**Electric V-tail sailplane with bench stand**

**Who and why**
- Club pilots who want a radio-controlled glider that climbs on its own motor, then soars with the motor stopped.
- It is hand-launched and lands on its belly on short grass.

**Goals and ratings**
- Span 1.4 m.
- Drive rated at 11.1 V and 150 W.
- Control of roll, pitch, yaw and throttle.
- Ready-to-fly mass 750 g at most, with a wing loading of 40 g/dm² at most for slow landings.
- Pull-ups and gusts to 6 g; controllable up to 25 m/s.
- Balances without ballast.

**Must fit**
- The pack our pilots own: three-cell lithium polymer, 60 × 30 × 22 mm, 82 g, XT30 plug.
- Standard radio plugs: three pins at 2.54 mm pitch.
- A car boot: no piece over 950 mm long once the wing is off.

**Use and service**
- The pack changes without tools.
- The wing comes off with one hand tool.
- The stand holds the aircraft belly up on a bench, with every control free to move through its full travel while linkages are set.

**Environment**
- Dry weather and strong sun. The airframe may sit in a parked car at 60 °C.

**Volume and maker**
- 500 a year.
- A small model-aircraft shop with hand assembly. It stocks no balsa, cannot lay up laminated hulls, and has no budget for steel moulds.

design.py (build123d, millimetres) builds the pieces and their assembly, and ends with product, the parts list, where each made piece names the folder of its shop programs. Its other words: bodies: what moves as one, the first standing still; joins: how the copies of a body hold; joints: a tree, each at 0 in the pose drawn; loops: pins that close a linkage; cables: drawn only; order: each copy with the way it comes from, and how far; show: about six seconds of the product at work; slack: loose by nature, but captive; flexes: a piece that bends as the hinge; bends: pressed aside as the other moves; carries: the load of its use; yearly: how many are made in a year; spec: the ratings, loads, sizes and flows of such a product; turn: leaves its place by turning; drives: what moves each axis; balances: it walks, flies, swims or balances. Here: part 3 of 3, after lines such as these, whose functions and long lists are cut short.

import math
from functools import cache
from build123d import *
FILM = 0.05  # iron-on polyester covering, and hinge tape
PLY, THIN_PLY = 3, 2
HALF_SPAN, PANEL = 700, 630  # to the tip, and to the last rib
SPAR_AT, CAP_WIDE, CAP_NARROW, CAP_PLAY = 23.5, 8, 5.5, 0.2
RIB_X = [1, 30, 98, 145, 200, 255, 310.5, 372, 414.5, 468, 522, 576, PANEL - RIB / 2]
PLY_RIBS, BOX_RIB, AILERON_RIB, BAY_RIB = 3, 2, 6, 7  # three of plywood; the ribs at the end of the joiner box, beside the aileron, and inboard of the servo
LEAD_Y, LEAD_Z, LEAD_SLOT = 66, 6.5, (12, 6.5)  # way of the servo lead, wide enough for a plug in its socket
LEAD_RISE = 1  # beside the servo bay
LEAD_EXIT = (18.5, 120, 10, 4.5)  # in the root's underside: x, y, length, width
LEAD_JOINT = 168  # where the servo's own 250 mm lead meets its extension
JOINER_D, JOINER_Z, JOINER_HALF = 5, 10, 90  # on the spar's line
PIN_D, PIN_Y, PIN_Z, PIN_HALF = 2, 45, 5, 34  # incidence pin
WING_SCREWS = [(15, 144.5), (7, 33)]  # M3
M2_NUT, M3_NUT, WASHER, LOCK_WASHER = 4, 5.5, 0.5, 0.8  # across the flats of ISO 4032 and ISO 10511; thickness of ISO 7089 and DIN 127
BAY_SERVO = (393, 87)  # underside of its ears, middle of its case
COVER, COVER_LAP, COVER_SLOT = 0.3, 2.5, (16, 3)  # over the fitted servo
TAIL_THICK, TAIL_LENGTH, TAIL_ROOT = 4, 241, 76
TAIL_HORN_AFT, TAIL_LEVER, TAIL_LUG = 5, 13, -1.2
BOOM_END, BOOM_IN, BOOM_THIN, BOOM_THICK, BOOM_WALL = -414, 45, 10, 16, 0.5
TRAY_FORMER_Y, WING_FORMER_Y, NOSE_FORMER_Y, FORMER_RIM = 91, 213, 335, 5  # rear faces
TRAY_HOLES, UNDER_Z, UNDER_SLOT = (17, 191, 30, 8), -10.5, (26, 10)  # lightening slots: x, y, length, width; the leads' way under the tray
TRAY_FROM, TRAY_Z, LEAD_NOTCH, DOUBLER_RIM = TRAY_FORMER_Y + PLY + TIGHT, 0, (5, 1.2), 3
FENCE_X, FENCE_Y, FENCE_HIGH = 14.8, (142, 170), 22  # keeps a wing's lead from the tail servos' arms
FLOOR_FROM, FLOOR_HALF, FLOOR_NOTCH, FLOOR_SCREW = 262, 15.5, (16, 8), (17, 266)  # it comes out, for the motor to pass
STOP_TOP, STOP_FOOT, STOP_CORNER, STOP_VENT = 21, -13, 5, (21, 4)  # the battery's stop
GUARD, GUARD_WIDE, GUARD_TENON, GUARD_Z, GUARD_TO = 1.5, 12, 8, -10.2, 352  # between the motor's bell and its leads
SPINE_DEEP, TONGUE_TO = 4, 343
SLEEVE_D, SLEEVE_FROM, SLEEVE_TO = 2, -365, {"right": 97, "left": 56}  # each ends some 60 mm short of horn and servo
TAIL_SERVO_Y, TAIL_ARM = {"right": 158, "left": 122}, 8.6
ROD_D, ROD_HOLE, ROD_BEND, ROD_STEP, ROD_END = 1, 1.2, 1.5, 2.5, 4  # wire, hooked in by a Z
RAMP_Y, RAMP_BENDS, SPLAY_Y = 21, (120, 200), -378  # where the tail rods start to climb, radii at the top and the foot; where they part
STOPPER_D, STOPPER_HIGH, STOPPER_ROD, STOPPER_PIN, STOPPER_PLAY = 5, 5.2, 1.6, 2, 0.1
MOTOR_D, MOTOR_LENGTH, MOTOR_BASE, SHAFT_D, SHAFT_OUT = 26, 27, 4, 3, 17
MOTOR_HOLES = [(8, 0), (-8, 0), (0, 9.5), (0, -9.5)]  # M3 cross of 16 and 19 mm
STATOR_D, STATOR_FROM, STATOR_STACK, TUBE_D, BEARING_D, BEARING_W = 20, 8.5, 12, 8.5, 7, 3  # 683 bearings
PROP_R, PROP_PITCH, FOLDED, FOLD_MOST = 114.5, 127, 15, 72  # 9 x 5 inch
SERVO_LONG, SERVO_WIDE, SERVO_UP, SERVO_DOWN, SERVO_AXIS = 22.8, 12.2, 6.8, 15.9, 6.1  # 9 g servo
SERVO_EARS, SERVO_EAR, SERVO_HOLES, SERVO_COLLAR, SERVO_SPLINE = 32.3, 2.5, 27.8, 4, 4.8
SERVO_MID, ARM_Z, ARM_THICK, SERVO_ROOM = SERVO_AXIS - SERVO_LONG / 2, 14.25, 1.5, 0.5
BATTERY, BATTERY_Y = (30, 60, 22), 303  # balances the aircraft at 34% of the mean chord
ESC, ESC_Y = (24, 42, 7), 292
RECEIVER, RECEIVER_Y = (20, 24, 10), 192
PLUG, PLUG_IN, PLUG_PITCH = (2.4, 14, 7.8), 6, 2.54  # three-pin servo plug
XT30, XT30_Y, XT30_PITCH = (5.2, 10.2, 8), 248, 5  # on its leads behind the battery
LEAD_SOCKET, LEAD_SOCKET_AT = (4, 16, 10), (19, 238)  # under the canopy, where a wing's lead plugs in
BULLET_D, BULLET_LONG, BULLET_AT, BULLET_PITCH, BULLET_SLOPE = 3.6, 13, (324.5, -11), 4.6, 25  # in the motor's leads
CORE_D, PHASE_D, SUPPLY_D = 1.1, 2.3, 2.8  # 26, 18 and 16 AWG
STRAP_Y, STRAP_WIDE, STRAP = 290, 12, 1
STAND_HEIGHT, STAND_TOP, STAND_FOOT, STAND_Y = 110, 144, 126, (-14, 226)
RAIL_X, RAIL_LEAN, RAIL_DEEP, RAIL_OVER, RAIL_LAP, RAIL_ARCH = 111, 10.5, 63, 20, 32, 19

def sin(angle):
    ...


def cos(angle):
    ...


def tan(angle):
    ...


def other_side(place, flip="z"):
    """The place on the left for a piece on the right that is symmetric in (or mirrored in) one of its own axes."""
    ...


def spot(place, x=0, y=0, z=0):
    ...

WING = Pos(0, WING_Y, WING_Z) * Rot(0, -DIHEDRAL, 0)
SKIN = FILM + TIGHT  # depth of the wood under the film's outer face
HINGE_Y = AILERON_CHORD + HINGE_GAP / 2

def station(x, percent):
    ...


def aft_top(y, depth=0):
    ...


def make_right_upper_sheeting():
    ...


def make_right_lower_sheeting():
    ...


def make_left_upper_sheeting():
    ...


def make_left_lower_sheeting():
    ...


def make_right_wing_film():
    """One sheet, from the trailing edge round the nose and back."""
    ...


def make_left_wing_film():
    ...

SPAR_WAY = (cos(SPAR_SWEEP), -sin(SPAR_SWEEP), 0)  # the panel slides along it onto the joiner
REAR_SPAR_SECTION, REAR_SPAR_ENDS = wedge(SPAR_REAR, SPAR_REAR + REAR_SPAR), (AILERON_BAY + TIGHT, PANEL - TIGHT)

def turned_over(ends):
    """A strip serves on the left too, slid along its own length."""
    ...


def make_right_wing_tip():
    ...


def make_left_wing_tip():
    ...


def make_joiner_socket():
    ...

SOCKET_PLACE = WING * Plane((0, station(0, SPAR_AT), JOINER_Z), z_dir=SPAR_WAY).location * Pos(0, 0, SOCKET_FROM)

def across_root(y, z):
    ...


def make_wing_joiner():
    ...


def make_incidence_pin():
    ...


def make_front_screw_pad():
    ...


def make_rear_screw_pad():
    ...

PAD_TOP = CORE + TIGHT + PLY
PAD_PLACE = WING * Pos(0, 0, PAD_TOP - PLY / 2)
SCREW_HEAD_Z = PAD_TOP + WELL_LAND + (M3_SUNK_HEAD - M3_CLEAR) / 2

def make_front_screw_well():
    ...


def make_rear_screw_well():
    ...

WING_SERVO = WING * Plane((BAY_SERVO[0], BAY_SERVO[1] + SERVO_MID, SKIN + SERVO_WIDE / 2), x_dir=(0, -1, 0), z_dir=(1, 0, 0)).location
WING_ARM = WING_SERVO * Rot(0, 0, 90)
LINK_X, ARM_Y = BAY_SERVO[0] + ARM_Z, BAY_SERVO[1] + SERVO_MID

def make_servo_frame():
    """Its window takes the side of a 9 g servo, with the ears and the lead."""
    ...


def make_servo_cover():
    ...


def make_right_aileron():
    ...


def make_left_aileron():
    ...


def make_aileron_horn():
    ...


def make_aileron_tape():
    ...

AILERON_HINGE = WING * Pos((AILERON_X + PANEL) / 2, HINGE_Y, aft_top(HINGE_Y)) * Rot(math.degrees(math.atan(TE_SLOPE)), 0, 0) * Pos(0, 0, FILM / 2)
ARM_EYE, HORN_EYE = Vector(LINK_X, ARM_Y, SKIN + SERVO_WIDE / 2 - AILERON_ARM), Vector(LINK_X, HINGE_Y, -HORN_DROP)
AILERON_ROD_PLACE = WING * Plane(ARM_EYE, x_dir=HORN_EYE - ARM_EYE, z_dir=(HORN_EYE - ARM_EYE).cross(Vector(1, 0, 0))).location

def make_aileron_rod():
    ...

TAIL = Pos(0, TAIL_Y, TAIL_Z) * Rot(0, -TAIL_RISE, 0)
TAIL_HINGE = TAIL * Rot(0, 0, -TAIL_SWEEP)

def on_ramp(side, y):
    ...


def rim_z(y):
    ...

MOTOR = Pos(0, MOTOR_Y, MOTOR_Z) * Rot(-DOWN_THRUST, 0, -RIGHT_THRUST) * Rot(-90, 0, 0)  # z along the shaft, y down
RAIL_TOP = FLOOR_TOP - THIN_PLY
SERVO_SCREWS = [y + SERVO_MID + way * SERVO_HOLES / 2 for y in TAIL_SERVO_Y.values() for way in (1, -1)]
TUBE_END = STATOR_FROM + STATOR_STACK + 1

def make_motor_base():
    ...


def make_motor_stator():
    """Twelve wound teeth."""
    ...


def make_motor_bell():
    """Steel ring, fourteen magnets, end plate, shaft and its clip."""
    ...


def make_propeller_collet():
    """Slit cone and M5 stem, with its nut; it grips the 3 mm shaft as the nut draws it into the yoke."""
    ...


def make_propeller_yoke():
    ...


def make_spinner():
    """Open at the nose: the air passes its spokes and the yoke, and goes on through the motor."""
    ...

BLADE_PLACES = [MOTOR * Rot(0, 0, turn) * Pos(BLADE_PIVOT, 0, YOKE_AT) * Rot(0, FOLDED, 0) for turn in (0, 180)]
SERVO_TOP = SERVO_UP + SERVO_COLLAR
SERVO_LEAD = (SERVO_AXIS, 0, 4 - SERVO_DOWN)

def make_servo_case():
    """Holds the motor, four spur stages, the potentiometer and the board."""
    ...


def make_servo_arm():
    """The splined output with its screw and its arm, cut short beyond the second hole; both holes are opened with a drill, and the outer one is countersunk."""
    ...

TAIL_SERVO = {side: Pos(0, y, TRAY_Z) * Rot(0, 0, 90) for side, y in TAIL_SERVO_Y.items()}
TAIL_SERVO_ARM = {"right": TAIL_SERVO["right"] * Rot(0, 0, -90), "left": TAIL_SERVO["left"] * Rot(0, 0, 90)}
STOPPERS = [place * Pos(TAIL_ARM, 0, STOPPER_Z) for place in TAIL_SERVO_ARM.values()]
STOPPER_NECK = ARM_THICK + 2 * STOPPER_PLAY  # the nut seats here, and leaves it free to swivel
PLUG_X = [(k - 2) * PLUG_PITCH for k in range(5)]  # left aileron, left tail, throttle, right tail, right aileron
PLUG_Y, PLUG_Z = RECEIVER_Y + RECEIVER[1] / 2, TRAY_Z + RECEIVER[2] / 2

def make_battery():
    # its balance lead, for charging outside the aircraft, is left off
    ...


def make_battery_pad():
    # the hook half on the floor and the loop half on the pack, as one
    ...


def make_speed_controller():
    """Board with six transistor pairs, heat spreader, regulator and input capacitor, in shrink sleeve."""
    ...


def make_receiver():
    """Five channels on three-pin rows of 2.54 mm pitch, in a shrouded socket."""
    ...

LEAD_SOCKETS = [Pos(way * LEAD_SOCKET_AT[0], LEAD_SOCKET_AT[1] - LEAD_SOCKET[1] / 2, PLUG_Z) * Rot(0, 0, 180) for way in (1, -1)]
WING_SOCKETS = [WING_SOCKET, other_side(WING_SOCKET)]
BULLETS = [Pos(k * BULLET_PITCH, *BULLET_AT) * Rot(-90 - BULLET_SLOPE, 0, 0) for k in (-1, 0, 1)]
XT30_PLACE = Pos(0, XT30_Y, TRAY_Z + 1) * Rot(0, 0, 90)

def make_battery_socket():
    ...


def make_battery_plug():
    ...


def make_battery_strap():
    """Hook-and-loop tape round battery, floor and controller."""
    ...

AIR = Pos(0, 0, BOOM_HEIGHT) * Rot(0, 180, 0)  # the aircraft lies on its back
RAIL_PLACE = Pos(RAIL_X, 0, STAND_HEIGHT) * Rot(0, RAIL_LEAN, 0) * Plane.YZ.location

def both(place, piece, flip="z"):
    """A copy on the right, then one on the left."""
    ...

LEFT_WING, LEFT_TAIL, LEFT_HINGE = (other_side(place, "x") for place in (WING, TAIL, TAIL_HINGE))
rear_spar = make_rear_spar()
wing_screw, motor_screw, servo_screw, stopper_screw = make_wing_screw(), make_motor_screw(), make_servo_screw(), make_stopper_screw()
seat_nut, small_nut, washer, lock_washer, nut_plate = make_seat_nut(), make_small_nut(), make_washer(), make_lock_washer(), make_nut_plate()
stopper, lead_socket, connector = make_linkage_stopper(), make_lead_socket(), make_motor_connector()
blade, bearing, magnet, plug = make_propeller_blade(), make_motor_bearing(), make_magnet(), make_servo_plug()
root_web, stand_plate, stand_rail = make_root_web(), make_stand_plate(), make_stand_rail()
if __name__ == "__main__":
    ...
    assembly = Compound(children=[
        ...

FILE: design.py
        *[AIR * place * rear_spar for place in (WING, turned_over(REAR_SPAR_ENDS))],  # Rear spar
        *both(SOCKET_PLACE, make_joiner_socket(), "x"),  # Joiner socket
        *both(PAD_PLACE, make_front_screw_pad()),  # Front screw pad
        *both(PAD_PLACE, make_rear_screw_pad()),  # Rear screw pad
        *both(WING * Pos(*WING_SCREWS[0], PAD_TOP), make_front_screw_well(), "x"),  # Front screw well
        *both(WING * Pos(*WING_SCREWS[1], PAD_TOP), make_rear_screw_well(), "x"),  # Rear screw well
        *both(WING * Pos(0, 0, SKIN + PLY / 2), make_servo_frame()),  # Servo frame
        *both(WING * Pos(0, 0, -COVER / 2), make_servo_cover()),  # Servo cover
        AIR * WING * make_right_upper_sheeting(),  # Right upper sheeting-1
        AIR * WING * make_right_lower_sheeting(),  # Right lower sheeting-1
        AIR * LEFT_WING * make_left_upper_sheeting(),  # Left upper sheeting-1
        AIR * LEFT_WING * make_left_lower_sheeting(),  # Left lower sheeting-1
        AIR * WING * make_right_wing_film(),  # Right wing film-1
        AIR * LEFT_WING * make_left_wing_film(),  # Left wing film-1
        AIR * WING * make_right_wing_tip(),  # Right wing tip-1
        AIR * LEFT_WING * make_left_wing_tip(),  # Left wing tip-1
        AIR * WING * make_right_aileron(),  # Right aileron-1
        AIR * LEFT_WING * make_left_aileron(),  # Left aileron-1
        *both(AILERON_HINGE, make_aileron_tape(), "x"),  # Aileron hinge tape
        *both(WING * Plane.YZ.offset(LINK_X).location, make_aileron_horn()),  # Aileron horn
        *both(AILERON_ROD_PLACE, make_aileron_rod()),  # Aileron rod
        AIR * across_root(station(0, SPAR_AT), JOINER_Z) * make_wing_joiner(),  # Wing joiner-1
        AIR * across_root(PIN_Y, PIN_Z) * make_incidence_pin(),  # Incidence pin-1
        *[copy for at in WING_SCREWS for copy in both(WING * Pos(*at, SCREW_HEAD_Z), wing_screw, "y")],  # Wing screw
        *[*both(WING_SERVO, make_servo_case(), "y"), *[AIR * place * make_servo_case() for place in TAIL_SERVO.values()]],  # Servo
        *[*both(WING_ARM, make_servo_arm(), "y"), *[AIR * place * make_servo_arm() for place in TAIL_SERVO_ARM.values()]],  # Servo arm
        *[AIR * Pos(0, y, TRAY_Z + SERVO_EAR) * servo_screw for y in SERVO_SCREWS],  # Servo screw
        *[AIR * place * stopper for place in STOPPERS],  # Linkage stopper
        *[AIR * place * Pos(0, 0, -STOPPER_NECK) * Rot(180, 0, 90) * small_nut for place in STOPPERS],  # Stopper nut
        *[AIR * place * Pos(0, 0, STOPPER_ROD + ROD_D / 2 + 3) * stopper_screw for place in STOPPERS],  # Stopper screw
        AIR * MOTOR * make_motor_base(),  # Motor base-1
        AIR * MOTOR * make_motor_stator(),  # Motor stator-1
        *[AIR * MOTOR * Pos(0, 0, z) * bearing for z in (0, BEARING_W - TUBE_END)],  # Motor bearing
        AIR * MOTOR * make_motor_bell(),  # Motor bell-1
        *[AIR * MOTOR * Pos(*at, PLY) * washer for at in MOTOR_HOLES],  # Motor washer
        *[AIR * MOTOR * Pos(*at, PLY + WASHER) * lock_washer for at in MOTOR_HOLES],  # Lock washer
        *[AIR * MOTOR * Pos(*at, PLY + WASHER + LOCK_WASHER) * motor_screw for at in MOTOR_HOLES],  # Motor screw
        *[AIR * place * connector for place in BULLETS],  # Motor connector
        AIR * MOTOR * make_propeller_collet(),  # Propeller collet-1
        AIR * MOTOR * make_propeller_yoke(),  # Propeller yoke-1
        AIR * MOTOR * make_spinner(),  # Spinner-1
        *[AIR * place * blade for place in BLADE_PLACES],  # Propeller blade
        AIR * Pos(0, ESC_Y, RAIL_TOP) * make_speed_controller(),  # Speed controller-1
        AIR * Pos(0, RECEIVER_Y, TRAY_Z) * make_receiver(),  # Receiver-1

        *[AIR * place * plug for place in (*(Pos(x, PLUG_Y, PLUG_Z) for x in PLUG_X), *LEAD_SOCKETS, *WING_SOCKETS)],  # Servo plug
        *[AIR * place * lead_socket for place in (*LEAD_SOCKETS, *WING_SOCKETS)],  # Lead socket
        AIR * Pos(0, BATTERY_Y, TRAY_Z) * make_battery(),  # Battery-1
        AIR * Pos(0, STRAP_Y, TRAY_Z) * make_battery_strap(),  # Battery strap-1
        AIR * Pos(0, BATTERY_Y, TRAY_Z) * make_battery_pad(),  # Battery pad-1
        AIR * XT30_PLACE * make_battery_socket(),  # Battery socket-1
        AIR * XT30_PLACE * make_battery_plug(),  # Battery plug-1
        *[Plane.XZ.offset(-y).location * stand_plate for y in STAND_Y],  # Stand plate
        *[place * stand_rail for place in (RAIL_PLACE, other_side(RAIL_PLACE))],  # Stand rail
    ])


def at(place, x=0, y=0, z=0):
    return [round(v, 4) for v in spot(AIR * place, x, y, z)]


def way(place, x, y, z):
    return [round(v, 6) for v in (spot(AIR * place, x, y, z) - spot(AIR * place)).normalized()]


BODY = Location()
SIDES = [("Right", 1, 1, WING, TAIL, TAIL_HINGE), ("Left", 2, -1, LEFT_WING, LEFT_TAIL, LEFT_HINGE)]  # name, copy number, sign of x, frames
RIBS = [f"Rib {letter}" for letter in "ABCDEFGHIJKLM"]
DIAGONALS = [f"Diagonal {letter}" for letter in "ABCD"]
SLEEVES = ["Right rod sleeve-1", "Left rod sleeve-1"]
WHITE = "#f1f0ec paint"


def made(material, finish, *names, **words):
    return {name: {"folder": name.lower().replace(" ", "_"), "material": material, "finish": finish, **words} for name in names}


def bought(name, material, finish, grams, **words):
    return {"bought": name, "material": material, "finish": finish, "grams": grams, **words}


def handed(*names):
    return [f"{side} {name}" for name in names for side in ("Right", "Left")]


def put(copies, place=BODY, origin=None, travel=40, **words):
    copies = [copies] if isinstance(copies, str) else copies
    return {"put": copies, **({"from": way(place, *origin), "travel": travel} if origin else {}), **words}


def cable(d, finish, *points):
    """Through points on the airframe, each with the way it runs there."""
    return {"d": d, "finish": f"{finish} rubber", "through": [["airframe", at(place, *point), way(place, *heading)] for place, point, heading in points]}


def wing_joins(side, n):
    ribs, nose, webs = [f"{rib}-{n}" for rib in RIBS], f"Nose rib-{n}", [f"Root web-{n}", f"Root web-{n + 2}"]
    upper, lower, film, edge = (f"{side} {name}-1" for name in ("upper sheeting", "lower sheeting", "wing film", "trailing edge"))
    caps, block, socket, dowel = [f"Upper spar cap-{n}", f"Lower spar cap-{n}"], f"Joiner block-{n}", f"Joiner socket-{n}", f"Leading edge-{n}"
    pairs = [(rib, sheet) for rib in (*ribs, nose) for sheet in (upper, lower)] + [(rib, other) for rib in (ribs[0], *ribs[BOX_RIB:]) for other in caps]
    pairs += [(dowel, other) for other in (upper, lower)] + [(rib, f"Shear web-{n}") for rib in ribs[BOX_RIB:-1]]
    pairs += [(box, other) for box in (block, *webs) for other in (*caps, socket, ribs[0], ribs[BOX_RIB])]
    pairs += [*((block, web) for web in webs), (socket, ribs[0]), (nose, webs[1]), (f"Front screw pad-{n}", webs[1]), (ribs[1], webs[0])]
    pairs += [(rib, edge if k <= AILERON_RIB else f"Rear spar-{n}") for k, rib in enumerate(ribs) if k]
    pairs += [(f"{a}-{n}", f"{b}-{n}") for a, b in (("Shear web", "Upper spar cap"), ("Shear web", "Lower spar cap"), ("Rear spar", RIBS[AILERON_RIB]), ("Front screw pad", "Nose rib"), ("Rear screw pad", "Rib B"),
                                                    ("Front screw pad", "Rib A"), ("Rear screw pad", "Rib A"), ("Front screw well", "Front screw pad"), ("Rear screw well", "Rear screw pad"),
                                                    ("Servo frame", RIBS[BAY_RIB]), ("Servo frame", RIBS[BAY_RIB + 1]), ("Servo", "Servo frame"))]
    pairs += [*((upper, f"{name}-{n}") for name in ("Upper spar cap", "Front screw well", "Rear screw well")), *((lower, f"{name}-{n}") for name in ("Lower spar cap", "Front screw pad", "Rear screw pad"))]
    pairs += [(film, other) for other in (upper, lower, dowel, edge, f"Rear spar-{n}", f"Aileron hinge tape-{n}", f"Servo frame-{n}", f"Servo cover-{n}", *ribs[2:])]
    return pairs + [(f"{side} wing tip-1", ribs[-1]), (f"Aileron hinge tape-{n}", f"{side} aileron-1"), (f"Aileron horn-{n}", f"{side} aileron-1")]


def tail_joins(side, n):
    frame, film, rudder = f"{side} tail frame-1", f"{side} tail film-1", f"{side} ruddervator-1"
    return [*((frame, other) for other in (*(f"{name}-{n}" for name in DIAGONALS), film, "Tail saddle-1", "Tail bandage-1")),
            (f"Tail hinge tape-{n}", film), (f"Tail hinge tape-{n}", rudder), (f"{side} tail horn-1", rudder)]


def to_root(sign):
    return -sign * SPAR_WAY[0], -SPAR_WAY[1], 0


def wing_steps(side, n, sign, wing):
    above, below, behind, tip = (0, 0, 1), (0, 0, -1), (0, -1, 0), (sign, 0, 0)
    return {"group": f"{side} wing", "steps": [
        put(f"{side} lower sheeting-1"), put(f"Lower spar cap-{n}", wing, above), put(f"Shear web-{n}", wing, above), put([f"{rib}-{n}" for rib in RIBS[BOX_RIB:]], wing, above),
        put(f"Joiner block-{n}", wing, above), put([f"Root web-{n}", f"Root web-{n + 2}"], wing, above), put([f"Rib B-{n}", f"Nose rib-{n}"], wing, above),
        *(put([f"Front screw {name}-{n}", f"Rear screw {name}-{n}"], wing, above) for name in ("pad", "well")), put(f"Rib A-{n}", wing, to_root(sign)),
        put(f"Joiner socket-{n}", wing, to_root(sign), 100), put(f"Upper spar cap-{n}", wing, above), put(f"Leading edge-{n}", wing, (0, 1, -tan(8))),
        put([f"{side} trailing edge-1", f"Rear spar-{n}"], wing, behind), put(f"Servo frame-{n}", wing, below),
        # the servo's lead and its extension are laid through the ribs while the wing is open
        put([f"Servo-{n}", f"Servo arm-{n}"], wing, below), put(f"Lead socket-{n + 2}", wing, above), put(f"Servo plug-{n + 7}", path=[[10 * v for v in way(wing, *tip)], [0, 0, -40]]),
        put(f"{side} upper sheeting-1", wing, above), put(f"{side} wing film-1", in_place="wound"), put(f"{side} wing tip-1", wing, tip), put(f"Servo cover-{n}", wing, below),
        put(f"{side} aileron-1", wing, behind), put(f"Aileron hinge tape-{n}", wing, above), put(f"Aileron horn-{n}", wing, below),
        put(f"Aileron rod-{n}", in_place="threaded")]}  # it is hooked into arm and horn before they go in


def tail_steps(side, n, tail, hinge):
    return {"group": f"{side} tail", "steps": [
        put(f"{side} tail frame-1"), put([f"{name}-{n}" for name in DIAGONALS], tail, (0, 0, 1)), put(f"{side} tail film-1", tail, (0, 1, 0), 100),
        put(f"{side} ruddervator-1", hinge, (0, -1, 0)), put(f"Tail hinge tape-{n}", tail, (0, 0, 1)), put(f"{side} tail horn-1", tail, (0, 0, -1))]}


FORE, AFT, RISE = (0, 1, 0), (0, -1, 0), (0, 0, 1)
PLUG_END = PLUG_Y + PLUG[1] - PLUG_IN


def cores(*points):
    """A servo's three cores through points, each with its heading and the step from core to core."""
    return [cable(CORE_D, colour, *((place, tuple(Vector(point) + Vector(step) * n), heading) for place, point, heading, step in points))
            for n, colour in ((-1, "brown"), (0, "red"), (1, "orange"))]


def flat_on(place, point, heading):
    """The cores lie one above the other, or one behind the other where they climb."""
    side = Vector(heading).cross(Vector(1, 0, 0) if abs(heading[0]) < 0.9 else Vector(0, -heading[0], 0)).normalized()
    return place, point, heading, side * CORE_D * (1 if side.Z >= 0 else -1)


def pins(x, y, heading):
    return BODY, (x, y, PLUG_Z), heading, (0, 0, PLUG_PITCH)


def servo_lead(end, *points):
    return cores(*(flat_on(*point) for point in points), end)


def aileron_lead(sign, wing):
    """The servo's own lead; a 300 mm extension, which runs behind the fence to the hatch, and is plugged in there with the wing in place; a short one to the receiver."""
    inward, beside = (-sign, 0, 0), (sign * CORE_D, 0, 0)
    x, rear, front = sign * LEAD_SOCKET_AT[0], *(LEAD_SOCKET_AT[1] + way * LEAD_SOCKET[1] / 2 for way in (-1, 1))

    def through(ribs):
        return [(wing, (sign * RIB_X[n], LEAD_Y, LEAD_Z + (LEAD_RISE if n == BAY_RIB else 0)), inward, (0, CORE_D, 0)) for n in range(BAY_RIB, 0, -1) if ribs(RIB_X[n])]

    def joint(along):
        return wing, (sign * (LEAD_JOINT + along), LEAD_Y, LEAD_Z), inward, (0, PLUG_PITCH, 0)

    servo = (wing, (sign * (BAY_SERVO[0] + SERVO_LEAD[2]), ARM_Y - SERVO_AXIS, SKIN + SERVO_WIDE / 2), AFT, (-sign * CORE_D, 0, 0))
    down = [(wing, (sign * LEAD_EXIT[0], 84, LEAD_Z), FORE), (wing, (sign * LEAD_EXIT[0], LEAD_EXIT[1] - 7, LEAD_Z), FORE), (wing, (sign * LEAD_EXIT[0], LEAD_EXIT[1], -1), (0, 0, -1)),
            (BODY, (x, FENCE_Y[1], PLUG_Z), FORE), (BODY, (x, WING_FORMER_Y - 8, PLUG_Z), FORE)]
    back = [(BODY, (sign * 14, front + 5, PLUG_Z), inward), (BODY, (sign * 9, front, PLUG_Z), AFT)]
    return [*cores(servo, *through(lambda rib: rib > LEAD_JOINT), joint(PLUG[1] - PLUG_IN)),
            *cores(joint(-LEAD_SOCKET[1]), *through(lambda rib: rib < LEAD_JOINT), *((*point, beside) for point in down), pins(x, rear + PLUG_IN - PLUG[1], FORE)),
            *cores(pins(x, front, FORE), *(flat_on(*point) for point in back), pins(PLUG_X[2 + 2 * sign], PLUG_END, AFT))]


def tail_lead(sign, side):
    x, y = PLUG_X[2 + sign], TAIL_SERVO_Y[side] + SERVO_AXIS
    past = [(BODY, (sign * 10, y + 14, UNDER_Z), FORE), (BODY, (sign * 10, y + 45, UNDER_Z), FORE)] if side == "left" else []
    return servo_lead(pins(x, PLUG_END, AFT), (BODY, (0, y, TRAY_Z + SERVO_LEAD[2]), FORE), *past, (BODY, (x, WING_FORMER_Y + 7, UNDER_Z), FORE), (BODY, (x, WING_FORMER_Y + 15, TRAY_Z - 3), RISE))


def phase_lead(k, colour):
    ends = ((BULLETS[k + 1], (0, 0, way * BULLET_LONG / 2), RISE) for way in (-1, 1))
    return cable(PHASE_D, colour, (BODY, (k * BULLET_PITCH, ESC_FRONT, ESC_Z), FORE), *ends, (BODY, (k * 4.4, NOSE_FORMER_Y - 1, STOP_FOOT - 1.4), (-k * 0.1, 1, 0.05)),
                 (BODY, (k * 2.4, GUARD_TO - abs(k) * 0.5, GUARD_Z - (GUARD + PHASE_D) / 2), (0, 1, 0.2)),
                 (MOTOR, (k * 2.4, 15.1 - abs(k) * 0.2, -MOTOR_BASE - 0.6), (0, -0.2, 1)), (MOTOR, (k * 2.4, MOTOR_D / 2 + 0.5, -1.2), (0, abs(k) * 0.2 - 0.8, 1)))


def xt30_pole(k, z):
    return XT30_PLACE, (0, -k * XT30_PITCH / 2, z), (0, 0, -1)


POLES = ((1, "red"), (-1, "black"))
ESC_Z, ESC_REAR, ESC_FRONT = RAIL_TOP - ESC[2] / 2, ESC_Y - ESC[1] / 2 + 8, ESC_Y + ESC[1] / 2
MOTOR_UNIT = "brushless outrunner motor 2627, 1200 KV, shaft 3, 18 A, 150 W"
SERVO_UNIT = "9 g servo with its single arm, 5 V, plastic gears, 0.15 N m"
PROPELLER = "folding propeller 9 x 5 with yoke, collet clamp and 30 mm cooling spinner"
MOTOR_COPIES = ["Motor base-1", "Motor stator-1", "Motor bearing-1", "Motor bearing-2", "Motor bell-1"]
PROPELLER_COPIES = ["Propeller collet-1", "Propeller yoke-1", "Spinner-1", "Propeller blade-1", "Propeller blade-2"]
HALVES = ["Right pod half-1", "Left pod half-1"]
FRAMES = ["Motor bulkhead-1", "Nose former-1", "Wing former-1", "Tray former-1", "Boom socket-1", "Servo tray-1", "Seam tape-1"]


def numbered(name, count):
    return [f"{name}-{k + 1}" for k in range(count)]


product = {
    "name": "Electric V-tail sailplane, 1.4 m",
    "yearly": 500,
    "balances": True,  # it flies
    "pieces": {
        **made("ASA", "#f1f0ec plastic", *handed("pod half")),
        **made("ASA", "#1c1e24 plastic", "Canopy"),
        **made("plywood", "#d8bd8e plywood", "Motor bulkhead", "Nose former", "Wing former", "Tray former", "Servo tray", "Tray doubler", "Lead fence", "Floor rail", "Floor nut plate", "Battery floor", "Battery stop", "Lead guard", "Wing seat", "Nut plate",
               "Pod catch", "Canopy former", "Canopy spine", "Canopy catch", "Joiner block", "Root web", "Nose rib", "Front screw pad", "Rear screw pad", "Servo frame", "Stand plate", "Stand rail", *RIBS[:PLY_RIBS]),
        **made("cedar", "#e9dcb4 wood", *RIBS[PLY_RIBS:], *DIAGONALS, "Shear web", "Rear spar", "Sleeve carrier", *handed("trailing edge", "upper sheeting", "lower sheeting")),
        **made("cedar", WHITE, *handed("wing tip", "aileron", "tail frame", "ruddervator")),
        **made("spruce", "spruce", "Upper spar cap", "Lower spar cap", "Leading edge"),
        **made("PET", "#f1f0ec plastic", *handed("wing film", "tail film"), flexible=True),  # with a heat-set adhesive on the back
        **made("PET", "#eeecd2 plastic", "Aileron hinge tape", "Tail hinge tape", flexible=True),
        **made("fabric", "#f1f0ec plastic", "Seam tape", "Tail bandage"),  # glass cloth in epoxy
        **made("ABS", "#f1f0ec plastic", "Servo cover", "Aileron horn"),
        **made("PA12", "#f1f0ec plastic", *handed("tail horn"), "Boom socket", "Front screw well", "Rear screw well"),
        **made("resin", "#f1f0ec plastic", "Tail saddle"),
        **made("aluminium 6061-T6", "aluminium", "Joiner socket"),
        **made("alloy steel 42CrMo4", "blackened steel", "Wing joiner"),
        **made("stainless steel 304", "stainless steel", "Incidence pin", "Aileron rod"),  # spring-hard wire
        **made("stainless steel 304", "stainless steel", *handed("tail rod"), flexible=True),
        "Boom": bought("tapered carbon fibre tube 16 to 10 x 0.5, 459 long", "carbon fibre", "#202022 plastic", 14),
        **{f"{side} rod sleeve": bought(f"pushrod guide tube 2 x 1.2, {round(SLEEVE_TO[side.lower()] - SLEEVE_FROM + 1)} long", "pa6", "white plastic", 1, flexible=True) for side, *_ in SIDES},
        "Wing screw": {"bought": "ISO10642 M3x16"}, "Seat nut": {"bought": "ISO10511 M3"}, "Floor screw": {"bought": "ISO7045 M2x8"}, "Floor nut": {"bought": "ISO4032 M2"},
        "Motor screw": {"bought": "ISO7380 M3x8"}, "Motor washer": {"bought": "ISO7089 M3"},
        "Lock washer": bought("spring lock washer M3, DIN 127 B, 3.1 x 6.2 x 0.8", "zinc steel", "zinc steel", 0.11),
        "Servo screw": {"bought": "ISO7045 M2x8"}, "Servo nut": {"bought": "ISO4032 M2"}, "Magnet": {"bought": "MAGNET 6x2"},
        "Linkage stopper": bought("linkage stopper 5 mm for 1 mm wire, M2 pin, tapped M3", "brass", "brass", 0.7, threads=[
            {"male": True, "d": STOPPER_PIN, "pitch": 0.4, "from": [0, 0, -STOPPER_NECK], "to": [0, 0, -STOPPER_NECK - 2.2]}, {"male": False, "d": 3, "pitch": 0.5, "from": [0, 0, STOPPER_HIGH], "to": [0, 0, STOPPER_ROD]}]),
        "Stopper screw": {"bought": "ISO4026 M3x3"}, "Stopper nut": {"bought": "ISO4032 M2"},
        "Servo": bought(SERVO_UNIT, "pa6, glass-filled", "#2038a0 plastic", 8.2), "Servo arm": bought(SERVO_UNIT, "pom", "white plastic", 0.8),
        "Motor base": bought(MOTOR_UNIT, "aluminium 7075", "black anodised", 6, threads=[{"male": False, "d": 3, "pitch": 0.5, "from": [x, y, 0], "to": [x, y, -MOTOR_BASE]} for x, y in MOTOR_HOLES]),
        "Motor stator": bought(MOTOR_UNIT, "copper on silicon steel", "copper", 17), "Motor bearing": bought(MOTOR_UNIT, "steel", "steel", 0.4),
        "Motor bell": bought(MOTOR_UNIT, "aluminium and steel", "grey anodised", 16),
        "Propeller collet": bought(PROPELLER, "aluminium 7075", "aluminium", 1.5), "Propeller yoke": bought(PROPELLER, "aluminium 7075", "black anodised", 6),
        "Spinner": bought(PROPELLER, "pa6", "black plastic", 2.5), "Propeller blade": bought(PROPELLER, "pa6, glass-filled", "#5c5c5a plastic", 3.5),
        "Speed controller": bought("brushless speed controller 30 A, 2-3S, 5 V 3 A regulator, brake, settable current limit, and cut-off of the motor alone at low cell voltage, short circuit or overheating", "FR4 in shrink sleeve", "red plastic", 25),
        "Receiver": bought("2.4 GHz receiver, 5 channels, 5 V, with failsafe", "abs", "black plastic", 6),
        "Servo plug": bought("servo plug, 3 poles, 2.54 mm", "pa6", "black plastic", 0.4),
        "Lead socket": bought("servo extension socket, 3 poles, 2.54 mm", "pa6", "black plastic", 0.6),
        "Motor connector": bought("bullet connector 2 mm, 20 A, in shrink sleeve", "brass", "black plastic", 0.6),
        "Battery": bought("lithium polymer battery 3S 11.1 V 850 mAh 30C, with balance lead", "lithium polymer", "#2860b0 plastic", 82),
        "Battery strap": bought("hook-and-loop strap 12 x 150", "fabric", "black fabric", 1), "Battery pad": bought("self-adhesive hook-and-loop tape 25 x 54, both halves", "fabric", "black fabric", 0.8),
        "Battery socket": bought("XT30 socket, 2 poles, 30 A peak", "pa6", "yellow plastic", 1), "Battery plug": bought("XT30 plug, 2 poles, 30 A peak", "pa6", "yellow plastic", 1),
    },
    "bodies": {
        "airframe": HALVES,
        "propeller": ["Motor bell-1", *PROPELLER_COPIES[:3]],
        **{f"blade {n}": [f"Propeller blade-{n}"] for n in (1, 2)},
        **{f"{side.lower()} {name}": copies for side, n, *_ in SIDES for name, copies in (
            ("aileron", [f"{side} aileron-1", f"Aileron horn-{n}"]), ("aileron servo", [f"Servo arm-{n}"]), ("aileron rod", [f"Aileron rod-{n}"]),
            ("ruddervator", [f"{side} ruddervator-1", f"{side} tail horn-1"]), ("tail servo", [f"Servo arm-{n + 2}"]),
            ("tail rod", [f"{side} tail rod-1", f"Linkage stopper-{n}", f"Stopper screw-{n}", f"Stopper nut-{n}"]))},
    },
    "joins": [
        # the structure is bonded with epoxy, but films and hinge tapes hold by their own adhesive
        # clear tape holds the servo covers, foam tape the receiver and controller, and hot-melt the wing servos, so that they come off again
        *([a, b, "glue"] for a, b in (
            HALVES, *((half, other) for half in HALVES for other in (*FRAMES, "Boom-1")), ("Boom-1", "Boom socket-1"),
            *(("Servo tray-1", other) for other in ("Wing former-1", "Tray former-1", "Tray doubler-1", *numbered("Lead fence", 2))), ("Wing seat-1", "Wing seat-2"),
            *((f"Wing seat-{n}", other) for n in (1, 2) for other in (HALVES[n - 1], "Boom socket-1", "Tray former-1", "Wing former-1")),
            *((f"Floor rail-{n}", other) for n in (1, 2) for other in (HALVES[n - 1], "Wing former-1", "Nose former-1", f"Floor nut plate-{n}")),
            *((f"Floor nut-{n}", f"Floor nut plate-{n}") for n in (1, 2)), ("Battery stop-1", "Battery floor-1"), ("Lead guard-1", "Battery stop-1"),
            *(("Sleeve carrier-1", other) for other in (*SLEEVES, "Boom-1", "Boom socket-1")), (SLEEVES[0], "Tray former-1"), *((sleeve, "Boom socket-1") for sleeve in SLEEVES),
            *(pair for k in range(4) for pair in ((f"Nut plate-{k + 1}", f"Wing seat-{k % 2 + 1}"), (f"Seat nut-{k + 1}", f"Nut plate-{k + 1}"), (f"Servo nut-{k + 1}", "Tray doubler-1"))),
            ("Pod catch-1", "Wing former-1"), ("Magnet-1", "Pod catch-1"), ("Magnet-2", "Canopy catch-1"), ("Canopy catch-1", "Canopy former-1"), ("Canopy catch-1", "Canopy spine-1"),
            ("Canopy former-1", "Canopy-1"), ("Canopy spine-1", "Canopy-1"), ("Tail saddle-1", "Boom-1"), ("Right tail frame-1", "Left tail frame-1"),
            ("Wing joiner-1", "Joiner socket-1"), ("Incidence pin-1", "Rib A-1"), ("Incidence pin-1", "Rib B-1"),
            ("Receiver-1", "Servo tray-1"), ("Speed controller-1", "Battery floor-1"), ("Battery pad-1", "Battery floor-1"), ("Battery pad-1", "Battery-1"),
            *((screw, "Motor base-1") for screw in numbered("Motor screw", 4)),  # thread-locker, which the servo, floor and stopper screws have too
            *(pair for side, n, *_ in SIDES for pair in (*wing_joins(side, n), *tail_joins(side, n))),
            *((cradle, rail) for cradle in numbered("Stand plate", 2) for rail in numbered("Stand rail", 2)))),
        ["Magnet-1", "Magnet-2", "magnet"], ["Propeller collet-1", "Motor bell-1", "clamp"],
        # plugs are held by sprung contacts, and pull out by hand
        ["Battery plug-1", "Battery socket-1", "press"],
        *([plug, socket, "press"] for plug, socket in zip(numbered("Servo plug", 9), ["Receiver-1"] * 5 + numbered("Lead socket", 4))),
        ["Battery strap-1", "Battery-1", "tie"], ["Battery strap-1", "Battery floor-1", "tie"],  # closed by hook and loop
        ["Right wing film-1", "Stand rail-2", "rests"], ["Left wing film-1", "Stand rail-1", "rests"],
    ],
    "joints": [
        {"name": "propeller", "type": "hinge", "on": "airframe", "moves": "propeller", "at": at(MOTOR), "axis": way(MOTOR, 0, 0, 1)},
        *({"name": f"fold {n}", "type": "hinge", "on": "propeller", "moves": f"blade {n}", "at": at(place), "axis": way(place, 0, 1, 0), "range": [-FOLDED, FOLD_MOST - FOLDED], "slack": True}
          for n, place in enumerate(BLADE_PLACES, 1)),
        *({"name": f"{side.lower()} {name}", "moves": f"{side.lower()} {name}", "type": "hinge", "on": "airframe", **words} for side, n, sign, wing, _, hinge in SIDES for name, words in (
            ("aileron", {"at": at(wing, sign * LINK_X, HINGE_Y, aft_top(HINGE_Y)), "axis": way(wing, 1, 0, 0), "range": [-20, 12], "flexes": f"Aileron hinge tape-{n}"}),
            ("ruddervator", {"at": at(hinge, sign * TAIL_LENGTH / 2, 0, FILM), "axis": way(hinge, 1, 0, 0), "range": [-25, 25], "flexes": f"Tail hinge tape-{n}"}),
            # a servo can turn 90 degrees each way; the transmitter holds it to what its surface's range needs, 44 at most
            ("aileron servo", {"at": at(wing, sign * (BAY_SERVO[0] + SERVO_TOP), ARM_Y, SKIN + SERVO_WIDE / 2), "axis": way(wing, 1, 0, 0)}),
            ("tail servo", {"at": at(TAIL_SERVO[side.lower()], z=SERVO_TOP), "axis": way(BODY, *RISE)}),
            ("aileron rod", {"on": f"{side.lower()} aileron servo", "at": at(wing, sign * LINK_X, ARM_EYE.Y, ARM_EYE.Z), "axis": way(wing, 1, 0, 0)}),
            # the stopper only swivels and the Z only turns in its hole; the wire's bending gives the rest of these two balls
            ("tail rod", {"type": "ball", "on": f"{side.lower()} tail servo", "at": at(TAIL_SERVO_ARM[side.lower()], TAIL_ARM, 0, ARM_Z), "axis": way(BODY, *RISE), "range": {"tilt": [-3, 3], "lean": [-3, 3], "turn": [-50, 50]}}))),
    ],
    "loops": [loop for side, n, sign, wing, _, hinge in SIDES for loop in (
        {"between": [f"{side.lower()} aileron rod", f"{side.lower()} aileron"], "at": at(wing, sign * LINK_X, HORN_EYE.Y, HORN_EYE.Z), "axis": way(wing, 1, 0, 0)},
        {"between": [f"{side.lower()} tail rod", f"{side.lower()} ruddervator"], "type": "ball", "at": at(hinge, sign * TAIL_LUG, -TAIL_HORN_AFT, FILM - TAIL_LEVER), "axis": way(hinge, 1, 0, 0)})],
    "bends": [[f"{side} tail rod-1", f"{side} rod sleeve-1"] for side, *_ in SIDES],  # the wires follow their sleeves
    "carries": [{"on": ["Rib G-1", "Rib G-2"], "newtons": 40}],
    # The motor gives 0.008 N m an ampere. A servo stalls at 0.15 N m and turns 500 degrees a second; the links gear it down 1.3 times to an aileron and 1.47 to a ruddervator.
    "drives": [
        {"joint": "propeller", "by": ["Motor base-1", "Motor bell-1"], "rated": 0.1, "peak": 0.135, "speed": 57000},
        *({"joint": f"{side.lower()} aileron", "by": [f"Servo-{n}", f"Servo arm-{n}"], "rated": 0.065, "peak": 0.195, "speed": 375} for side, n, *_ in SIDES),
        *({"joint": f"{side.lower()} ruddervator", "by": [f"Servo-{n + 2}", f"Servo arm-{n + 2}"], "rated": 0.07, "peak": 0.215, "speed": 340} for side, n, *_ in SIDES),
    ],
    # Rail 11.1 V, 19 A at most: battery, two 16 AWG leads, XT30 plug and socket, speed controller. Pulling the plug is the stop.
    # It has no fuse, since this rail also feeds the radio: on a fault the controller cuts the motor alone, and the aircraft glides home under control.
    # The controller arms only at low throttle, cuts out without a signal, and guards the cells against deep discharge.
    # Motor: three 18 AWG leads with bullet connectors, from the 30 A controller, which senses back EMF and brakes electrically.
    # Its limit is set to 13 A, and lets 18 A pass only on running up: 0.1 N m turns the propeller at 8300 rpm, for 125 W of the motor's 150, and 36 W of heat.
    # Rail 5 V, 3 A: the controller's regulator, through its throttle lead to the receiver.
    # Four servos, 0.7 A each at stall, each with its own driver and potentiometer: a three-core lead from its receiver channel, by two extensions to each aileron servo.
    # The aerial lies along the pod's wall, and its end is free.
    "cables": [
        *(cable(SUPPLY_D, colour, (BODY, (k * 2.5, BATTERY_Y - BATTERY[1] / 2, TRAY_Z + 18), AFT), (BODY, (k * 2.5, XT30_Y + 10, TRAY_Z + 22), AFT), xt30_pole(k, XT30[2] / 2 + 7)) for k, colour in POLES),
        *(cable(SUPPLY_D, colour, xt30_pole(k, -XT30[2] / 2 - 1), (BODY, (k * 4.5, XT30_Y + 10, TRAY_Z - 14), (k * 0.3, 1, 0)), (BODY, (k * 9.5, ESC_REAR, ESC_Z), (0, 1, 0.2))) for k, colour in POLES),
        *(phase_lead(k, colour) for k, colour in ((-1, "red"), (0, "yellow"), (1, "black"))),
        *servo_lead(pins(0, PLUG_END, AFT), (BODY, (0, ESC_REAR - 7, ESC_Z), AFT), (BODY, (-2, FLOOR_FROM, TRAY_Z), (-0.4, -1, 1)), (BODY, (-7, XT30_Y, TRAY_Z + 12), AFT), (BODY, (0, WING_FORMER_Y + 17, PLUG_Z + 1), AFT)),
        *(core for side, _, sign, wing, *_ in SIDES for core in (*aileron_lead(sign, wing), *tail_lead(sign, side.lower()))),
        cable(1, "grey", (BODY, (-8, RECEIVER_Y - RECEIVER[1] / 2, TRAY_Z + 3), AFT), (BODY, (-22, 168, TRAY_Z + 1), AFT), (BODY, (-19, 120, TRAY_Z + 1), AFT)),
    ],
    "order": [
        {"group": "stand", "steps": [put(numbered("Stand plate", 2)), *({"put": [f"Stand rail-{n}"], "from": [sign * sin(RAIL_LEAN), 0, cos(RAIL_LEAN)], "travel": 70} for _, n, sign, *_ in SIDES)]},
        *(wing_steps(side, n, sign, wing) for side, n, sign, wing, *_ in SIDES),
        {"group": "wing", "steps": [put("@Right wing"), put(["Wing joiner-1", "Incidence pin-1"], WING, to_root(1), 100), put("@Left wing", LEFT_WING, [-v for v in to_root(-1)], 100)]},
        *(tail_steps(side, n, tail, hinge) for side, n, _, _, tail, hinge in SIDES),
        {"group": "tail", "steps": [put("Tail saddle-1"), put("@Right tail", TAIL, (1, 0, 0)), put("@Left tail", LEFT_TAIL, (-1, 0, 0)), put("Tail bandage-1", BODY, RISE)]},
        {"group": "sleeves", "steps": [put("Sleeve carrier-1"), put(SLEEVES[0], BODY, (1, 0, 0)), put(SLEEVES[1], BODY, (-1, 0, 0))]},
        {"group": "boom", "steps": [put("Boom socket-1"), put("Boom-1", BODY, AFT), put("@sleeves", BODY, FORE, BOOM_IN + 10 - SLEEVE_FROM)]},
        {"group": "canopy", "steps": [put("Canopy-1"), put("Canopy former-1", BODY, (0, 0, -1)), put("Canopy spine-1", BODY, (0, 0, -1)), put("Canopy catch-1", BODY, (0, 0, -1)), put("Magnet-2", BODY, (0, 0, -1))]},
        *({"group": f"seat {n}", "steps": [put(f"Wing seat-{n}"), *(put([f"{name}-{n}", f"{name}-{n + 2}"], wing, (0, 0, -1)) for name in ("Nut plate", "Seat nut"))]} for _, n, _, wing, *_ in SIDES),
        {"group": "tray", "steps": [put("Servo tray-1"), put("Tray doubler-1", BODY, (0, 0, -1)), put(numbered("Servo nut", 4), BODY, (0, 0, -1)), put(numbered("Lead fence", 2), BODY, RISE)]},
        # the frame is glued up square on the bench, and then lies in the shell in one place only
        {"group": "frame", "steps": [
            put("@tray"), put("Tray former-1", BODY, AFT), put("Wing former-1", BODY, FORE), put("Floor rail-1", BODY, (1, 0, 0)), put("Floor rail-2", BODY, (-1, 0, 0)), put("Nose former-1", BODY, FORE),
            *(put(numbered(name, 2), BODY, (0, 0, -1)) for name in ("Floor nut plate", "Floor nut")),
            put("@boom", BODY, on_ramp("right", RAMP_Y) - on_ramp("right", TRAY_FORMER_Y)), put("@seat 1", WING, RISE), put("@seat 2", LEFT_WING, RISE), put("Pod catch-1", BODY, FORE), put("Magnet-1", BODY, RISE)]},
        {"group": "floor", "steps": [put("Battery floor-1"), put("Battery stop-1", BODY, FORE), put("Lead guard-1", BODY, FORE), put("Battery pad-1", BODY, RISE), put("Speed controller-1", BODY, (0, 0, -1))]},
        *({"group": f"tail servo {n}", "steps": [put([f"Servo-{n + 2}", f"Servo arm-{n + 2}"]), put(f"Linkage stopper-{n}", BODY, RISE), put(f"Stopper nut-{n}", BODY, (0, 0, -1))]} for n in (1, 2)),
        {"group": "aircraft", "steps": [
            # a mandrel through the shaft's hole sets the bulkhead to its thrust angles, and a cradle the tail square to the wing seats, while the epoxy cures
            put(HALVES[0]), put("Seam tape-1", BODY, (-1, 0, 0), 70), put(["Motor bulkhead-1", "@frame"], BODY, (-1, 0, 0), 70), put(HALVES[1], BODY, (-1, 0, 0), 70),
            put("@tail", BODY, path=[[0, -3, 0], [0, 0, -40]]),
            # from here on, the equipment goes in and comes out through the wing's opening and the hatch, and the rods through the boom's end
            put("@tail servo 1", BODY, RISE, 50), put("@tail servo 2", BODY, RISE, 50), put(numbered("Servo screw", 4), BODY, RISE),
            # each horn is hooked on its rod before it is glued on
            put("Right tail rod-1", in_place="threaded"), put("Left tail rod-1", in_place="threaded"), put(numbered("Stopper screw", 2), BODY, RISE),
            put("Receiver-1", path=[[0, 0, -1], [0, 52, 0], [0, 0, -50]]),
            # motor and controller are plugged together outside, and go in one behind the other
            put(MOTOR_COPIES, path=[[-v * 32 for v in way(MOTOR, 0, 0, 1)], [0, -18, 0], [0, 0, -9], [0, -32, 0], [0, 0, -50]]),
            *(put(numbered(name, 4), MOTOR, RISE) for name in ("Motor washer", "Lock washer", "Motor screw")),
            put(["@floor", *numbered("Motor connector", 3)], path=[[0, -40, 0], [0, 0, -60]]), put(numbered("Floor screw", 2), BODY, RISE),
            *(put(plug, path=[[0, 32, 0], [0, 0, -40]]) for plug in numbered("Servo plug", 5)),
            put("Battery-1", path=[[0, 0, -1], [0, -17, 0], [0, 0, -5], [0, -25, 0], [0, 0, -40]]), put("Battery strap-1", in_place="tied"), put("Battery socket-1", BODY, RISE), put("Battery plug-1", BODY, RISE),
            put("@wing", BODY, RISE), *(put([f"Wing screw-{n}", f"Wing screw-{n + 2}"], wing, RISE) for _, n, _, wing, *_ in SIDES),
            put(["Servo plug-6", "Servo plug-7"], BODY, RISE), put(numbered("Lead socket", 2), path=[[0, 8, 0], [0, 0, -40]]),
            put(PROPELLER_COPIES, MOTOR, RISE),
            put("@canopy", turn={"at": at(BODY, 0, TONGUE_TO - 9, rim_z(TONGUE_TO - 9)), "axis": way(BODY, -1, 0, 0), "angle": 8.5}, path=[[0, -11, -3.5], [0, 0, -40]])]},
        put("@stand"), {"put": ["@aircraft"], "from": [0, 0, 1], "travel": 150},
    ],
    "show": [
        {"move": {"fold 1": -FOLDED, "fold 2": -FOLDED, "propeller": 360}, "seconds": 0.8},
        {"move": {"propeller": 1080, "right aileron": -20, "left aileron": 12}, "seconds": 0.8, "steady": True},
        {"move": {"propeller": 1800, "right aileron": 12, "left aileron": -20}, "seconds": 0.8, "steady": True},
        {"move": {"propeller": 2520, "right aileron": 0, "left aileron": 0, "right ruddervator": -15, "left ruddervator": -15}, "seconds": 0.8, "steady": True},
        {"move": {"propeller": 3240, "right ruddervator": 15, "left ruddervator": 15}, "seconds": 0.8, "steady": True},
        {"move": {"propeller": 3960, "right ruddervator": 15, "left ruddervator": -15}, "seconds": 0.8, "steady": True},
        {"move": {"propeller": 4320, "right ruddervator": 0, "left ruddervator": 0}, "seconds": 0.7},
        {"move": {"fold 1": FOLD_MOST - FOLDED, "fold 2": FOLD_MOST - FOLDED}, "seconds": 0.7},
    ],
    "spec": {"grams": 725, "size": [2 * HALF_SPAN, None, None], "volts": 11.1, "watts": 150},
}
